Wineries, breweries and dairies need to get a person into their tanks to clean, inspect and shovel them out. We need an oval, inward-opening stainless steel manway door, welded low into the upright side of a tank. One cellar worker opens and shuts it by hand many times a season, often with wet gloves. The cover must stay attached to the door: nobody should have to lift it out or lay it on the floor. Opened, it must leave the way in completely free.

The contents are wine, beer, milk and wash water, up to 50 °C. Tank builders weld the door to an oval seat on a flat part of the wall. Many tanks carry insulation with cladding around the neck. The space inside, behind the door, is free.

The maker is a specialist in stainless tank fittings. The volume pays for simple tools of a part's own, but not for progressive or heading dies. Its lathes take straight work only, and its bender takes only plain bar.

| Item | Target or limit |
|---|---|
| Yearly volume | 2,000 |
| Cost to make | under 350 dollars |
| Clear opening | at least 400 x 300 mm |
| Seat on the tank wall | oval, 580 x 480 mm outside |
| Working pressure | 3 bar at 50 °C |
| Effort to seal | 150 N on each hand, no tools |
| Safety | cannot be pushed open at 0.1 bar or more |
| Height off the tank wall, shut | at most 330 mm |
| Cladding around the neck | up to 60 mm thick, not touched by the open door |
| Mass, complete | at most 25 kg |
| Wetted metal | Ra 0.8 µm or better |

## Design

**What the tank and the worker ask**

The cover lies behind a flange, so pressure presses it shut. At 3 bar the opening alone gives 0.3 MPa x 117,500 mm² = 35 kN. That force must go from cover to flange without passing through the clamp. The clamp only has to seat the seal, with two hands at 150 N each. The third case is the open door, about 11 kg hanging on its hinge.

**Decisions**

1. **Fitting the opening into the seat.** The seat leaves 580 x 480 mm. The neck's wall leans in 23 mm a side so that it can be drawn, and its edge has an 8 mm radius. A flat 40 mm wide then remains around an opening of 440 x 340 mm. That flat takes a 30 mm clamp foot outside and the seal inside.

2. **Height of the neck: 133 mm.** To free the opening whichever way the cover is turned, the arm has to swing about 145 degrees. The cover's edge then comes within 85 mm of the tank wall, which is 25 mm above the thickest cladding. A 100 mm neck would put it at 52 mm, in the cladding. Much taller, and the shut door would pass 330 mm.

3. **Carrying the cover.** A plain hinge inside the neck would leave the cover in the tank, in the worker's way. The cover has to go in, turn a quarter, tip on edge and come out with its short width, 391 mm with seal, along the 440 mm opening. So it hangs by a central stud in a swivel block, and the block turns and slides on the end of an outside arm. This gives every motion needed with plain round bearings.

4. **One crossbar, over the short axis.** Two bars on two studs could each be half as thick, but they need twice the castings and the cover could no longer turn on its stud. A bar along the oval would need feet about 490 mm apart. With the same section its stress would be 258 MPa, above the 205 MPa yield of cast 304. Across the short axis the feet stand at 390 mm centres. Turned a quarter, the bar is 420 mm long over its feet and drops through the 440 mm length.

5. **Crossbar section.** Two hands, 180 mm apart, give 150 N x 0.18 m = 27 N m. On a greased M20 thread this pulls 27 / (0.19 x 0.020) = 7.1 kN. The worst section lies 43 mm from the stud: 3,550 N x 152 mm / (12 x 37.3² / 6) = 194 MPa. A 10 mm bar would reach 233 MPa. Even the 12 mm bar is only 5% under yield, on an assumed nut factor of 0.19; at 0.16 it would see 230 MPa. Its beam must be made deeper or thicker before release.

6. **Stud and nut.** M20 x 2.5 has a lead angle of 2.5 degrees, so it holds itself. The pull makes only 29 MPa in the thread, which helps against galling. Six turns give the 15 mm needed for opening, with the nut still fully engaged. A pin through the stud's end stops the nut after eight turns; without it the nut could run right off and drop the cover into the tank. The nut can pull the cover out but never push it in, so it cannot force a door that is under pressure.

7. **Cover.** A flat 4.76 mm plate, taken as a disc of only the seal's short width, would see 1.24 x 0.3 x 184² / 4.76² = 556 MPa. The cover is therefore a shell, dished 24 mm and curved. Around the dish a step 25 mm high, tapered 20 degrees, leads it into the opening from 8 mm aside and leaves 3 mm of play. The stud is welded to the dry side and pierces nothing.

8. **Seal.** A silicone ring of U section grips the rim without glue. Its half-round bead meets the flange's underside and is drawn squeezed from 13 to 11.5 mm. The clamp gives it 7,100 N / 1,318 mm = 5.4 N/mm.

9. **Seating flat.** The block has a short bore above a slot, so the stud can rock 8 degrees along the arm. The block also stands 4 mm off the journal's shoulder, more than the cover's 3 mm of play. Along the arm, the opening centres the cover, not the arm.

10. **Arm.** When it dips 46 degrees into the neck, a straight 18 mm bar would touch the flange's edge, so the arm is humped over it. It runs 21 mm off the centre line, which leaves 6 mm between it and the beam of the turned crossbar. Bending at the hinge is at most 110 N x 284 mm / 573 mm³ = 55 MPa. A stop on the neck ends the swing at 147 degrees, with the cover's edge still about 75 mm off the tank wall. Without it the arm would run on to 165 degrees, and the cover would reach the cladding from about 150 and a flat bare wall from about 164.

11. **Plate and grade.** Neck and cover share one 4.76 mm stock of lean duplex, 2304. At 3 bar the neck sees an estimated 215 MPa. Plate of 304 yields at 230, and at about 190 at 50 °C; 2304 yields at 400, and at about 370 at 50 °C. Plate of 6.35 mm would add about 5 kg and break the mass limit. All other metal is 304, but for the bought spring pin of 302: these contents do not call for 316, which costs more. Parts and tanks of 304 are welded to the duplex with 2209 filler.

**Making it at 2,000 a year**

- Collar: blank laser cut, deep drawn and restruck; the opening is pierced afterwards, so drawing cannot distort it.
- Cover: pressed and restruck in matched dies, trimmed. Both pressings are polished, and deburred at their cut edges.
- Crossbar and nut: investment cast in one piece each, with blends at the junctions. Only working faces are machined. The nut's long handles need a feeder each.
- Stud, hinge pin and journal: turned from bar; the stud is cross-drilled.
- Arm: plain bar, bent, coped and drilled. The lathes take no bent work, so the journal is turned apart, located by a spigot and welded on.
- Hinge tube: sawn from thick-walled tube. Lugs and arm stop: laser cut from one plate.
- Swivel block: cut from flat bar, milled and drilled.
- Gasket: compression moulded round a loose core plate, and stretched 2.5% on the rim.
- Bought: three DIN 1587 M12 cap nuts, two on the hinge pin and one on the journal, and an ISO 8752 spring pin, 5 x 30 mm, for the stud's end.

**Putting it together**

1. Weld the lugs to the collar with a 0.5 mm shim beside the tube; drill them in line. Weld on the arm stop in a jig set from their bores: 0.5 mm in its height turns the open arm 1 degree.
2. Weld tube and journal to the arm, then finish the tube's bore. Weld the stud to the cover. Clean and passivate.
3. Slide the block on the journal and fit its cap nut.
4. Set the arm between the lugs, push in the pin and fit two cap nuts.
5. Stretch the gasket over the rim, bead toward the stud.
6. Bring the cover in from the neck's wide side, stud through the block.
7. Add the crossbar, then the nut with food-grade grease, then the cross pin. Work the door and test it with water.

**Check against the brief**

| Target | Verdict |
|---|---|
| Opening | met: 440 x 340 mm |
| Seat | met: 580 x 480 mm |
| 3 bar at 50 °C | to be tested: estimates are 200 MPa in the cover and 215 MPa locally in the collar, against a yield of about 370 at 50 °C in the duplex plate, which leaves 370 / 215 = 1.7 times. The plate's drawing and the finished door are to be tested, and it costs more than 304 |
| 150 N a hand | to be tested: estimated squeeze 1.4 to 1.5 mm with the hands near the handles' ends, so the drawn 1.5 is only just reached. A full grip centres about 60 mm from the stud, not 90, and pulls a third less: the handles must be longer, then tried in wet gloves |
| Shut at 0.1 bar | met: 1.2 kN holds it, and a push at one edge still needs about 0.6 kN |
| Height | met: 290 mm |
| Open door clear of opening and cladding | missed in part: clear of both, whichever way the cover is turned, if the worker slides the block to the arm's end and leaves the arm against its stop at 147 degrees; nothing holds it there. The hinge needs a catch at the stop, and the journal a catch for the block, both easy to free in wet gloves; the block's must take hold only when set by hand, because the block also runs to that end inside the neck |
| Mass | met: about 21 kg |
| Ra 0.8 µm | to be tested on polished parts |
| Cost | not costed: quotes for tools and parts are needed; served by 304 for all but the plate, one plate thickness, one-piece castings, bought cap nuts and no bushes |

**What stays open**

- At 3 bar the seal is squeezed an estimated 3.9 mm and the nut goes slack. It must not be retightened then. There is no compression stop; one must be added, or a retightened clamp can be overloaded as the pressure falls.
- Nothing but the nut, kept on by its cross pin, keeps the cover from falling in. The pin comes out only with a punch, for cleaning. Hold the cover whenever the nut then comes right off. A tether for this work has yet to be designed.
- Stainless runs on stainless, so the thread depends on its grease. A wear test with wash water must show how long that lasts; failing it, the nut needs a threaded bush of another alloy.
- The cover passes out with an estimated 5 to 6 mm a side, and only if it hangs properly: the door must be fitted with the arm above its centre line. The gap has still to be worked out with bends and welds at their limits.
- Vacuum loads stud and crossbar, so the tank must be vented. The buyer has yet to confirm that every tank is.

To the buyer: the model that follows has neither of the two catches, so the open door is free to swing back from its stop. Its crossbar also has too little margin, its handles are too short for a full grip, and it has no compression stop. All this holds up its release.

design.py (build123d, millimetres) builds the pieces and their assembly, and ends with product, the parts list, where each made piece names the folder of its shop programs. Its other words: bodies: what moves as one, the first standing still; joins: how the copies of a body hold; joints: a tree, each at 0 in the pose drawn; after: joints that move first; holds_by: the pair that keeps a setting, or hand, or load; stops: copies that meet at the end of a range; order: each copy with the way it comes from, and how far; show: about six seconds of the product at work; stands: false if it is held, hung or bolted down; mounted: what a wall, door or bench holds; part_of: the larger machine; yearly: how many are made in a year; spec: the ratings, loads, sizes and flows of such a product; turn: leaves its place by turning.

FILE: design.py
from math import atan, cos, radians, sin, tan

from build123d import *


PLATE = 4.76

# Collar
OPENING = (440, 340)
COLLAR_BASE = (580, 480)  # plain edge, welded into the tank wall
COLLAR_TOP, COLLAR_H, COLLAR_R = (534, 434), 133, 8

# Cover
RIM = (484, 384)  # lies behind the flange
STEP, STEP_H, SHOULDER_R, ROOT_R = (442, 342), 25, 8, 5  # the step at its root
STEP_TAPER = 20
DISH, DISH_H, LAND_D = (412, 312), 24, 32  # the dish falls to a flat land under the stud
DISH_SAG = 4  # it is curved, so much below a cone at half way, and bears 3 bar as a shell: 200 MPa at the shoulder

# Gasket as it sits on the rim, stretched 2.5%: a U section with a half-round bead, silicone of 60 Shore A
SEAL_W, SEAL_UPPER, SEAL_LOWER, SEAL_BACK, SEAL_R = 17, 5, 4, 3.5, 3
SEAL_SLOT = PLATE - 0.4  # pinches the rim
BEAD_R, BEAD_IN, SQUEEZE = 8, 8, 1.5  # 150 N on each handle squeezes bead and leg 11%, and 3 bar 30%

# Stud, M20 x 2.5
STUD_D, STUD_PITCH, STUD_L, STUD_THREAD_L, STUD_CHAMFER = 20, 2.5, 172, 90, 1.7
FLARE_D, FLARE_H, FLARE_EDGE, SEAT_D = 28, 7.5, 5, 26  # the foot is welded to the cover and seats the block
CROSS_PIN_D, CROSS_PIN_L, CROSS_PIN_AT = 5, 30, 7  # ISO 8752 spring pin, so far from the stud's end, keeps the nut on

# Crossbar
BAR_L, BAR_TOP, BAR_END_R, BAR_END_DEPTH = 412, 90, 5, 34
BAR_T, BAR_DEPTH = 12, 40
BAR_SLOPE, BAR_CROWN, BAR_SOFFIT, BAR_HEEL = 8.5, 50, 86, 362  # the beams fall from a level crown and soffit to the feet
BOSS_D, BOSS_BLEND, BOSS_BORE = 40, 8, 20.5
FOOT_D, FOOT_H, FOOT_SPAN, FOOT_BLEND = 30, 27, 390, 3

# Clamping nut
NUT_D, NUT_H, NUT_R = 35, 37, 4
HANDLE_D, HANDLE_L, HANDLE_Z, HANDLE_RISE, HANDLE_BLEND = 16, 101, 16, 16, 2

# Hinge
HINGE_X, HINGE_H = -234, 33
LUG_W, LUG_T = 30, 7.94
TUBE_D, TUBE_L, END_PLAY = 22, 100, 0.5  # the lugs are welded on with a shim beside the tube
HINGE_BORE = 16  # drilled through lugs and tube after welding
OPEN_AT, STOP_NEAR, STOP_FAR = 147, 14, 24  # a stop on the collar, so far behind the hinge axis, ends the swing short of cladding and wall
PIN_D, PIN_L, PIN_CHAMFER = 15.88, 117.5, 0.3  # 5/8 in bar, between shoulders that stand just proud of the lugs, so that the nuts never draw these in

# Arm and its journal
ARM_D, ARM_Y, ARM_SLOPE, HUMP_H, HUMP_R, KNEE_R = 18, 21, 52, 74, 30, 60
JOURNAL_D, JOURNAL_L = 15.8, 94
RING_D, RING_W, RING_AT = 15, 1.3, 6  # a shallow groove before the cap nut
FLOAT = 4  # the block stands off the shoulder, so that the cover centres itself whatever the bends and welds stray
SHOULDER_L, WELD_BEVEL = 8, 2.5  # the shop turns no bent bar and bends no turned one: the journal is welded on
SOCKET_D, SOCKET_L, SPIGOT_D, SPIGOT_L = 10, 13, 9.95, 12  # lines the two up for welding

# Swivel block
BLOCK_W, BLOCK_L, BLOCK_H, BLOCK_FRONT, JOURNAL_BORE, STUD_BORE, BORE_CHAMFER = 40, 55, 35, 18, 16, 21, 0.3
BORE_L, SLOT_L = 5, 30  # under a short bore a slot lets the stud rock 8 degrees along the arm, so that the cover seats flat wherever the arm stands

# M12 x 1.75 ends for the DIN 1587 cap nuts, each tightened to 20 N m on its shoulder, with thread locker and 0.5 left under the dome
END_D, END_PITCH, END_L, END_CHAMFER, CAP_FLATS = 12, 1.75, 13.9, 1.2, 18
RELIEF_D, RELIEF_W = 9.4, 4.3  # DIN 76-B

# Places
RIM_Z = COLLAR_H - PLATE - (SEAL_UPPER + BEAD_R - SQUEEZE)
STUD_Z = RIM_Z + STEP_H - DISH_H
JOURNAL_Z = STUD_Z + FLARE_H + BLOCK_H / 2
HINGE_Z = COLLAR_H + HINGE_H
NUT_Z = COLLAR_H + BAR_TOP
LUG_GAP = TUBE_L + END_PLAY
ARM_REACH, ARM_DROP = -HINGE_X - BLOCK_W / 2 - FLOAT - SHOULDER_L, HINGE_Z - JOURNAL_Z
UP = (Align.CENTER, Align.CENTER, Align.MIN)


def oval(size, less=0):
    return Ellipse(size[0] / 2 - less, size[1] / 2 - less)


def collar_form(inset=0, floor=0):
    """All that lies inside the collar's outer skin, or inside a skin so much further in."""
    lean = atan((COLLAR_BASE[0] - COLLAR_TOP[0]) / 2 / COLLAR_H)
    with BuildPart() as form:
        with BuildSketch(Plane.XY.offset(floor)):
            oval(COLLAR_BASE, inset / cos(lean) + floor * tan(lean))
        with BuildSketch(Plane.XY.offset(COLLAR_H - inset)):
            oval(COLLAR_TOP, inset / cos(lean) - inset * tan(lean))
        loft()
        fillet(form.edges().sort_by(Axis.Z)[-1], COLLAR_R - inset)
    return form.part


def make_collar():
    with BuildPart() as collar:
        add(collar_form())
        add(collar_form(PLATE), mode=Mode.SUBTRACT)
        with BuildSketch(Plane.XY.offset(COLLAR_H)):
            oval(OPENING)
        extrude(amount=-PLATE, mode=Mode.SUBTRACT)
    return collar.part


def cover_form(inset=0, rim=RIM, floor=-2 * PLATE):
    """All that lies under the cover's outer skin, or under a skin so much further in."""
    lean = radians(STEP_TAPER)
    less, top = inset / cos(lean) - inset * tan(lean), STEP_H - inset
    with BuildPart() as form:
        with BuildSketch(Plane.XY.offset(floor)):
            oval(rim)
        extrude(amount=-floor - inset)
        with BuildSketch(Plane.XY.offset(-inset)):
            oval(STEP, less)
        with BuildSketch(Plane.XY.offset(top)):
            oval(STEP, less + STEP_H * tan(lean))
        loft()
        fillet(form.edges().sort_by(Axis.Z)[-1], SHOULDER_R - inset)
        fillet(form.edges().sort_by_distance((0, STEP[1] / 2 - less, -inset))[0], ROOT_R + inset)
        with BuildSketch(Plane.XY.offset(top)):
            oval(DISH)
        with BuildSketch(Plane.XY.offset(top - DISH_H / 2 - DISH_SAG)):
            oval([(size + LAND_D) / 2 for size in DISH])
        with BuildSketch(Plane.XY.offset(top - DISH_H)):
            Circle(LAND_D / 2)
        loft(mode=Mode.SUBTRACT)
    return form.part


def make_cover():
    with BuildPart() as cover:
        add(cover_form())
        add(cover_form(PLATE), mode=Mode.SUBTRACT)
    return cover.part


def gasket_form():
    """The gasket before its slot is cut."""
    edge = RIM[0] / 2
    with BuildPart() as form:
        with BuildLine() as path:
            EllipticalCenterArc((0, 0), edge, RIM[1] / 2, arc_size=360)
        with BuildSketch(Plane.XZ) as section:
            with Locations((edge - BEAD_IN, SEAL_UPPER)):
                Circle(BEAD_R, arc_size=180, align=(Align.CENTER, Align.MIN))
            with Locations((edge + SEAL_BACK, SEAL_UPPER)):
                Rectangle(SEAL_W + SEAL_BACK, SEAL_UPPER + SEAL_SLOT + SEAL_LOWER, align=Align.MAX)
            fillet(section.vertices().group_by(Axis.X)[-1], SEAL_R)
        sweep(path=path.wire(), is_frenet=True)
    return form.part


def make_gasket():
    with BuildPart() as gasket:
        add(gasket_form())
        with BuildSketch():
            oval(RIM)
        extrude(amount=-SEAL_SLOT, mode=Mode.SUBTRACT)
    return gasket.part


def make_stud():
    with BuildPart() as stud:
        with BuildSketch(Plane.XZ):
            Polygon((0, 0), (FLARE_D / 2, 0), (FLARE_D / 2, FLARE_EDGE), (SEAT_D / 2, FLARE_H), (STUD_D / 2, FLARE_H), (STUD_D / 2, STUD_L), (0, STUD_L), align=None)
        revolve(axis=Axis.Z)
        chamfer(stud.edges().sort_by(Axis.Z)[-1], STUD_CHAMFER)
        with Locations(Plane((0, 0, STUD_L - CROSS_PIN_AT), z_dir=(0, 1, 0))):
            Hole(CROSS_PIN_D / 2)
    return stud.part


def make_cross_pin():
    with BuildPart() as pin:
        Cylinder(CROSS_PIN_D / 2, CROSS_PIN_L)
        chamfer(pin.edges().filter_by(GeomType.CIRCLE), PIN_CHAMFER)
    return pin.part


def crossbar_foot():
    """A round foot, whose top blends into the sides and the end of the beam."""
    with BuildPart() as foot:
        Cylinder(FOOT_D / 2, FOOT_H + FOOT_BLEND, align=UP)
        for plane, offsets in ((Plane.XZ, (BAR_T + FOOT_D, -BAR_T - FOOT_D)), (Plane.YZ, (BAR_L - FOOT_SPAN + FOOT_D,))):
            with BuildSketch(plane):
                with Locations(*[(offset / 2, FOOT_H + FOOT_D / 2) for offset in offsets]):
                    RectangleRounded(FOOT_D, FOOT_D, FOOT_BLEND)
            extrude(amount=FOOT_D, both=True, mode=Mode.SUBTRACT)
    return foot.part


def make_crossbar():
    crown, heel, end = BAR_CROWN / 2, BAR_HEEL / 2, BAR_L / 2
    under, fall = BAR_TOP - BAR_DEPTH, tan(radians(BAR_SLOPE))
    foot = crossbar_foot()
    with BuildPart() as bar:
        with BuildSketch() as plan:
            Circle(BOSS_D / 2)
            Rectangle(BAR_T, BAR_L)
            fillet([v for v in plan.vertices() if BAR_T < abs(v.Y) < BOSS_D], BOSS_BLEND)
        extrude(amount=BAR_TOP)
        with BuildSketch(Plane.YZ) as side:
            Polygon((0, under), (BAR_SOFFIT / 2, under), (heel, BAR_TOP - (heel - crown) * fall - BAR_END_DEPTH), (heel, FOOT_H), (end, FOOT_H),
                    (end, BAR_TOP - (end - crown) * fall), (crown, BAR_TOP), (0, BAR_TOP), align=None)
            fillet(side.vertices().group_by(Axis.X)[-1].sort_by(Axis.Y)[-1], BAR_END_R)
            mirror(about=Plane.YZ)
        extrude(amount=BOSS_D, both=True, mode=Mode.INTERSECT)
        with PolarLocations(0, 2):
            add(Pos(0, FOOT_SPAN / 2) * foot)
        Hole(BOSS_BORE / 2)
    return bar.part


def make_clamping_nut():
    with BuildPart() as handle:
        with BuildSketch():
            SlotCenterToCenter(2 * HANDLE_L, HANDLE_D)
            Rectangle(2 * HANDLE_L, HANDLE_D, align=Align.MIN, mode=Mode.INTERSECT)
        revolve(axis=Axis.X)
    with BuildPart() as nut:
        Cylinder(NUT_D / 2, NUT_H, align=UP, rotation=(0, 0, 90))
        fillet(nut.edges().sort_by(Axis.Z)[0], NUT_R)
        with PolarLocations(0, 2):
            add(Pos(0, 0, HANDLE_Z) * Rot(0, -HANDLE_RISE, 0) * handle.part)
        fillet(nut.edges().filter_by(GeomType.BSPLINE), HANDLE_BLEND)
        Hole(STUD_D / 2)  # M20
    return nut.part


def make_lug():
    with BuildPart() as lug:
        with BuildSketch():
            Rectangle(LUG_W, HINGE_H, align=(Align.CENTER, Align.MAX))
            Circle(LUG_W / 2)
        extrude(amount=LUG_T)
        Hole(HINGE_BORE / 2)
    return lug.part


def make_arm_stop():
    """Drawn from the hinge axis, like the arm, which lies along its sloping top when open."""
    lie = radians(ARM_SLOPE + OPEN_AT)
    with BuildPart() as stop:
        with BuildSketch():
            Polygon((-STOP_NEAR, -HINGE_H), *[(x, x * tan(lie) + ARM_D / 2 / cos(lie)) for x in (-STOP_NEAR, -STOP_FAR)], (-STOP_FAR, -HINGE_H), align=None)
        extrude(amount=LUG_T / 2, both=True)
    return stop.part


def threaded_end():
    with BuildPart() as stub:
        Cylinder(RELIEF_D / 2, RELIEF_W, align=UP)
        with Locations((0, 0, RELIEF_W)):
            Cylinder(END_D / 2, END_L - RELIEF_W, align=UP)
        chamfer(stub.edges().sort_by(Axis.Z)[-1], END_CHAMFER)
    return stub.part


def make_hinge_pin():
    with BuildPart() as pin:
        Cylinder(PIN_D / 2, PIN_L)
        chamfer(pin.edges().filter_by(GeomType.CIRCLE), PIN_CHAMFER)
        with Locations(*[Rot(turn, 0, 0) * Pos(0, 0, PIN_L / 2) for turn in (0, 180)]):
            add(threaded_end())
    return pin.part


def make_hinge_tube():
    with BuildPart() as tube:
        Cylinder(TUBE_D / 2, TUBE_L)
        Hole(HINGE_BORE / 2)
    return tube.part


def arm_corners():
    """The corners of the arm's centre line, from the hinge axis to the journal."""
    slope = radians(ARM_SLOPE)
    apex = HUMP_H + HUMP_R * (1 / cos(slope) - 1)
    return [(0, 0), (apex / tan(slope), apex), ((2 * apex + ARM_DROP) / tan(slope), -ARM_DROP), (ARM_REACH, -ARM_DROP)]


def make_arm():
    with BuildPart() as arm:
        with BuildLine() as path:
            FilletPolyline(*arm_corners(), radius=[HUMP_R, KNEE_R])
        with BuildSketch(Plane((0, 0, 0), z_dir=(cos(radians(ARM_SLOPE)), sin(radians(ARM_SLOPE)), 0))):
            Circle(ARM_D / 2)
        sweep(path=path.wire())
        Hole(TUBE_D / 2)  # coped to the hinge tube
        with Locations(Plane((ARM_REACH, -ARM_DROP, 0), z_dir=(1, 0, 0))):
            Hole(SOCKET_D / 2, SOCKET_L)
    return arm.part


def make_journal():
    with BuildPart() as journal:
        with Locations((0, 0, -SHOULDER_L)):
            Cylinder(ARM_D / 2, SHOULDER_L, align=UP)
        chamfer(journal.edges().sort_by(Axis.Z)[0], WELD_BEVEL)
        Cylinder(JOURNAL_D / 2, JOURNAL_L, align=UP)
        with BuildSketch(Plane.XY.offset(JOURNAL_L - RING_AT)):
            Circle(ARM_D / 2)
            Circle(RING_D / 2, mode=Mode.SUBTRACT)
        extrude(amount=RING_W, mode=Mode.SUBTRACT)
        with Locations((0, 0, JOURNAL_L)):
            add(threaded_end())
        with Locations((0, 0, -SHOULDER_L - SPIGOT_L)):
            Cylinder(SPIGOT_D / 2, SPIGOT_L, align=UP)
    return journal.part


def make_swivel_block():
    with BuildPart() as block:
        with Locations((0, BLOCK_L / 2 - BLOCK_FRONT, 0)):
            Box(BLOCK_W, BLOCK_L, BLOCK_H)
        Hole(STUD_BORE / 2)
        with Locations(Plane((0, ARM_Y, 0), z_dir=(1, 0, 0))):
            Hole(JOURNAL_BORE / 2)
        with BuildSketch(Plane.XY.offset(-BLOCK_H / 2)):
            SlotOverall(SLOT_L, STUD_BORE)
        extrude(amount=BLOCK_H - BORE_L, mode=Mode.SUBTRACT)
        chamfer([edge for edge in block.edges() if edge.is_closed], BORE_CHAMFER)
    return block.part


def make_cap_nut():
    hex_h, height, depth, dome = 0.8 * END_D, 2 * END_D, 1.2 * END_D, 0.475 * CAP_FLATS
    with BuildPart() as nut:
        with BuildSketch():
            RegularPolygon(CAP_FLATS / 2, 6, major_radius=False)
        extrude(amount=hex_h)
        with BuildSketch(Plane.XZ) as blank:
            Rectangle(CAP_FLATS / 2 / cos(radians(30)), hex_h, align=Align.MIN)
            chamfer(blank.vertices().group_by(Axis.X)[-1], END_CHAMFER)
        revolve(axis=Axis.Z, mode=Mode.INTERSECT)
        Cylinder(dome, height - dome, align=UP)
        with Locations((0, 0, height - dome)):
            Sphere(dome, arc_size1=0, align=UP)
        Cylinder(END_D / 2, depth, align=UP, mode=Mode.SUBTRACT)
    return nut.part


def thread(male, d, pitch, start, end):
    return [{"male": male, "d": d, "pitch": pitch, "from": [0, 0, start], "to": [0, 0, end]}]


if __name__ == "__main__":
    hinge = Pos(HINGE_X, 0, HINGE_Z)
    shoulder = Pos(-BLOCK_W / 2 - FLOAT, ARM_Y, JOURNAL_Z) * Rot(0, 90, 0)
    sides = [hinge * Rot(0, 0, turn) * Rot(90, 0, 0) * Pos(0, 0, LUG_GAP / 2) for turn in (0, 180)]
    lug, cap_nut = make_lug(), make_cap_nut()
    assembly = Compound(children=[
        Location() * make_collar(),  # Collar-1
        *[side * lug for side in sides],  # Lug
        hinge * Pos(0, ARM_Y, 0) * Rot(90, 0, 0) * make_arm_stop(),  # Arm stop-1
        hinge * Rot(90, 0, 0) * make_hinge_pin(),  # Hinge pin-1
        *[side * Pos(0, 0, (PIN_L - LUG_GAP) / 2) * cap_nut for side in sides],  # Hinge cap nut
        hinge * Rot(90, 0, 0) * make_hinge_tube(),  # Hinge tube-1
        hinge * Pos(0, ARM_Y, 0) * Rot(90, 0, 0) * make_arm(),  # Arm-1
        shoulder * make_journal(),  # Journal-1
        shoulder * Pos(0, 0, JOURNAL_L) * cap_nut,  # Arm cap nut-1
        Pos(0, 0, JOURNAL_Z) * make_swivel_block(),  # Swivel block-1
        Pos(0, 0, RIM_Z) * make_cover(),  # Cover-1
        Pos(0, 0, STUD_Z) * make_stud(),  # Stud-1
        Pos(0, 0, RIM_Z) * make_gasket(),  # Gasket-1
        Pos(0, 0, COLLAR_H) * make_crossbar(),  # Crossbar-1
        Pos(0, 0, NUT_Z) * make_clamping_nut(),  # Clamping nut-1
        Pos(0, 0, STUD_Z + STUD_L - CROSS_PIN_AT) * Rot(90, 0, 0) * make_cross_pin(),  # Cross pin-1
    ])

STEEL = {"material": "stainless steel 304", "finish": "stainless steel"}
DUPLEX = {**STEEL, "material": "stainless steel 2304"}  # the plate of collar and cover
TURN = 360 / STUD_PITCH  # degrees of the nut for 1 along the stud
BACK_OFF = 15  # the nut is backed off six turns to open the door
NUT_OFF = STUD_Z + STUD_L - CROSS_PIN_AT - CROSS_PIN_D / 2 - NUT_Z - NUT_H  # and after eight it meets the cross pin
ARM_SLIDE = JOURNAL_L - FLOAT - BLOCK_W
BAR_FALL = NUT_Z - BAR_DEPTH - JOURNAL_Z - BLOCK_H / 2
SLACK = {"nut": TURN * BACK_OFF, "cover.slide": -BACK_OFF}
HUNG = {**SLACK, "bar.slide": -BAR_FALL}  # by its weight the cover hangs on the nut, and the crossbar lies on the block
ON_EDGE = {**HUNG, "block.slide": 10, "block.turn": -90, "cover.turn": -90}
CLAMP = ["Clamping nut-1", "Crossbar-1"]  # holds arm and block while the door is shut; open, they are guided by hand
product = {
    "name": "Oval inward-opening tank manway door",
    "yearly": 2000,
    "pieces": {
        "Collar": {"folder": "collar", **DUPLEX},
        "Lug": {"folder": "lug", **STEEL},
        "Arm stop": {"folder": "arm_stop", **STEEL},
        "Hinge pin": {"folder": "hinge_pin", **STEEL},
        "Hinge tube": {"folder": "hinge_tube", **STEEL},
        "Arm": {"folder": "arm", **STEEL},
        "Journal": {"folder": "journal", **STEEL},
        "Swivel block": {"folder": "swivel_block", **STEEL},
        "Cover": {"folder": "cover", **DUPLEX},
        "Stud": {"folder": "stud", **STEEL, "threads": thread(True, STUD_D, STUD_PITCH, STUD_L, STUD_L - STUD_THREAD_L)},
        "Gasket": {"folder": "gasket", "material": "silicone", "finish": "white rubber"},
        "Crossbar": {"folder": "crossbar", **STEEL},
        "Clamping nut": {"folder": "clamping_nut", **STEEL, "threads": thread(False, STUD_D, STUD_PITCH, 0, NUT_H)},
        "Hinge cap nut": {"bought": "DIN1587 M12", **STEEL},
        "Arm cap nut": {"bought": "DIN1587 M12", **STEEL},
        "Cross pin": {"bought": "ISO8752 5x30", **STEEL, "material": "stainless steel 302"},
    },
    "bodies": {
        "frame": ["Collar-1", "Lug-1", "Lug-2", "Arm stop-1", "Hinge pin-1", "Hinge cap nut-1", "Hinge cap nut-2"],  # the pin with its nuts is captive, but free to turn in the lugs
        "arm": ["Hinge tube-1", "Arm-1", "Journal-1", "Arm cap nut-1"],
        "block": ["Swivel block-1"],
        "cover": ["Cover-1", "Stud-1", "Gasket-1", "Cross pin-1"],
        "bar": ["Crossbar-1"],
        "nut": ["Clamping nut-1"],
    },
    "joins": [  # all welds are TIG; their beads are left out
        ["Lug-1", "Collar-1", "weld"], ["Lug-2", "Collar-1", "weld"], ["Arm stop-1", "Collar-1", "weld"],
        ["Arm-1", "Hinge tube-1", "weld"], ["Journal-1", "Arm-1", "weld"],
        ["Stud-1", "Cover-1", "weld"],
        ["Cross pin-1", "Stud-1", "press"],
    ],
    "joints": [
        {"name": "swing", "type": "hinge", "on": "frame", "moves": "arm", "at": [HINGE_X, 0, HINGE_Z], "axis": [0, -1, 0], "range": [-46, OPEN_AT], "after": ON_EDGE, "holds_by": CLAMP},
        {"name": "block", "type": "turn-slide", "on": "arm", "moves": "block", "at": [0, ARM_Y, JOURNAL_Z], "axis": [1, 0, 0], "range": {"slide": [-FLOAT, ARM_SLIDE], "turn": [-100, 100]}, "after": {**HUNG, "cover.turn": -90, "swing": 90}, "holds_by": CLAMP},
        # Crossbar and stud slide and turn in the block together; their rocking in its slot has no joint of its own
        {"name": "bar", "type": "turn-slide", "on": "block", "moves": "bar", "at": [0, 0, JOURNAL_Z], "axis": [0, 0, 1], "range": {"slide": [-BAR_FALL, BACK_OFF], "turn": [-92, 67]}, "after": {**SLACK, "swing": 90}, "holds_by": "hand"},
        # The stud slides and turns in the crossbar; only the nut keeps it there
        {"name": "cover", "type": "turn-slide", "on": "bar", "moves": "cover", "at": [0, 0, NUT_Z - BAR_DEPTH / 2], "axis": [0, 0, 1], "range": {"slide": [-BACK_OFF, 0], "turn": [-180, 180]}, "after": {**SLACK, "swing": 90}, "holds_by": "hand"},
        # M20 locks itself; thread and bearing face run in food-grade grease
        {"name": "nut", "type": "screw", "on": "cover", "moves": "nut", "at": [0, 0, NUT_Z], "axis": [0, 0, 1], "pitch": STUD_PITCH, "range": [0, TURN * NUT_OFF]},
    ],
    "stops": [
        {"joint": "swing", "at": OPEN_AT, "between": ["Arm-1", "Arm stop-1"]},
        {"joint": "nut", "at": TURN * NUT_OFF, "between": ["Clamping nut-1", "Cross pin-1"]},
        {"joint": "block.slide", "at": -FLOAT, "between": ["Swivel block-1", "Journal-1"]},
        {"joint": "block.slide", "at": ARM_SLIDE, "between": ["Swivel block-1", "Arm cap nut-1"]},
        {"joint": "cover.slide", "at": 0, "between": ["Stud-1", "Swivel block-1"]},
        {"joint": "cover.slide", "at": -BACK_OFF, "between": ["Clamping nut-1", "Crossbar-1"]},
        {"joint": "bar.slide", "at": -BAR_FALL, "between": ["Crossbar-1", "Swivel block-1"]},
        {"joint": "bar.slide", "at": BACK_OFF, "between": ["Stud-1", "Swivel block-1"]},
    ],

    "order": [
        {"put": ["Collar-1"]},
        {"put": ["Lug-1", "Lug-2"], "from": [0, 0, 1], "travel": 30},
        {"put": ["Arm stop-1"], "from": [0, 0, 1], "travel": 30},
        {"group": "arm", "steps": [
            {"put": ["Arm-1"]},
            {"put": ["Hinge tube-1"], "from": [-cos(radians(ARM_SLOPE)), 0, -sin(radians(ARM_SLOPE))], "travel": 30},
            {"put": ["Journal-1"], "from": [1, 0, 0], "travel": 30},
            {"put": ["Swivel block-1"], "from": [1, 0, 0], "travel": 120},
            {"put": ["Arm cap nut-1"], "from": [1, 0, 0], "travel": 30}]},
        {"put": ["@arm"], "from": [0, 0, 1], "travel": 80},
        {"put": ["Hinge pin-1"], "from": [0, -1, 0], "travel": 150},
        {"put": ["Hinge cap nut-1"], "from": [0, -1, 0], "travel": 30},
        {"put": ["Hinge cap nut-2"], "from": [0, 1, 0], "travel": 30},
        {"group": "cover", "steps": [
            {"put": ["Cover-1"]},
            {"put": ["Stud-1"], "from": [0, 0, 1], "travel": 40},
            {"put": ["Gasket-1"], "from": [0, 0, 1], "travel": 200}]},  # stretched over the rim, which it grips without glue
        {"put": ["@cover"], "from": [0, 0, -1], "travel": 300},
        {"put": ["Crossbar-1"], "from": [0, 0, 1], "travel": 170},
        {"put": ["Clamping nut-1"], "from": [0, 0, 1], "travel": 80},
        {"put": ["Cross pin-1"], "from": [0, 1, 0], "travel": 40},
    ],
    "show": [  # unscrew, turn the bar off the flange, push in, turn the cover on edge, swing it out
        {"move": SLACK, "seconds": 1.2},
        {"move": {"bar.turn": -90, "cover.turn": 90}, "seconds": 0.6},
        {"move": {"bar.slide": -BAR_FALL, "swing": -15, "block.slide": 10}, "seconds": 0.5},
        {"move": {"swing": -30, "block.slide": ARM_SLIDE, "bar.turn": -80, "cover.turn": 80}, "seconds": 0.5},
        {"move": {"swing": -45, "block.turn": -80, "bar.turn": -50, "cover.turn": -40}, "seconds": 1},
        {"move": {**ON_EDGE, "swing": -20, "bar.turn": 0}, "seconds": 0.7},
        {"move": {"swing": 120}, "seconds": 1.8},
    ],
    "stands": False,
    "mounted": ["Collar-1"],
    "part_of": "process tank",
    "spec": {
        "size": [*COLLAR_BASE, STUD_Z + STUD_L],
        "grams": 21000,
        # The tank, whose wall parts the wet side from the dry, is left out
        "flows": [{"of": "water", "bar": 3, "in": [0, 0, 40], "out": [30, -30, COLLAR_H - 2], "shut": dict.fromkeys([*ON_EDGE, "swing"], 0), "open": {**ON_EDGE, "swing": 120}, "bore": 300}],
        "loads": [{"in": "Cover-1", "bar": 3}, {"joint": "nut", "newton_metres": 27}, {"on": "Stud-1", "newtons": 7100, "way": [0, 0, -1], "at": [0, 0, STUD_Z]}],  # 150 N on each handle, and the pull that it gives
    },
}
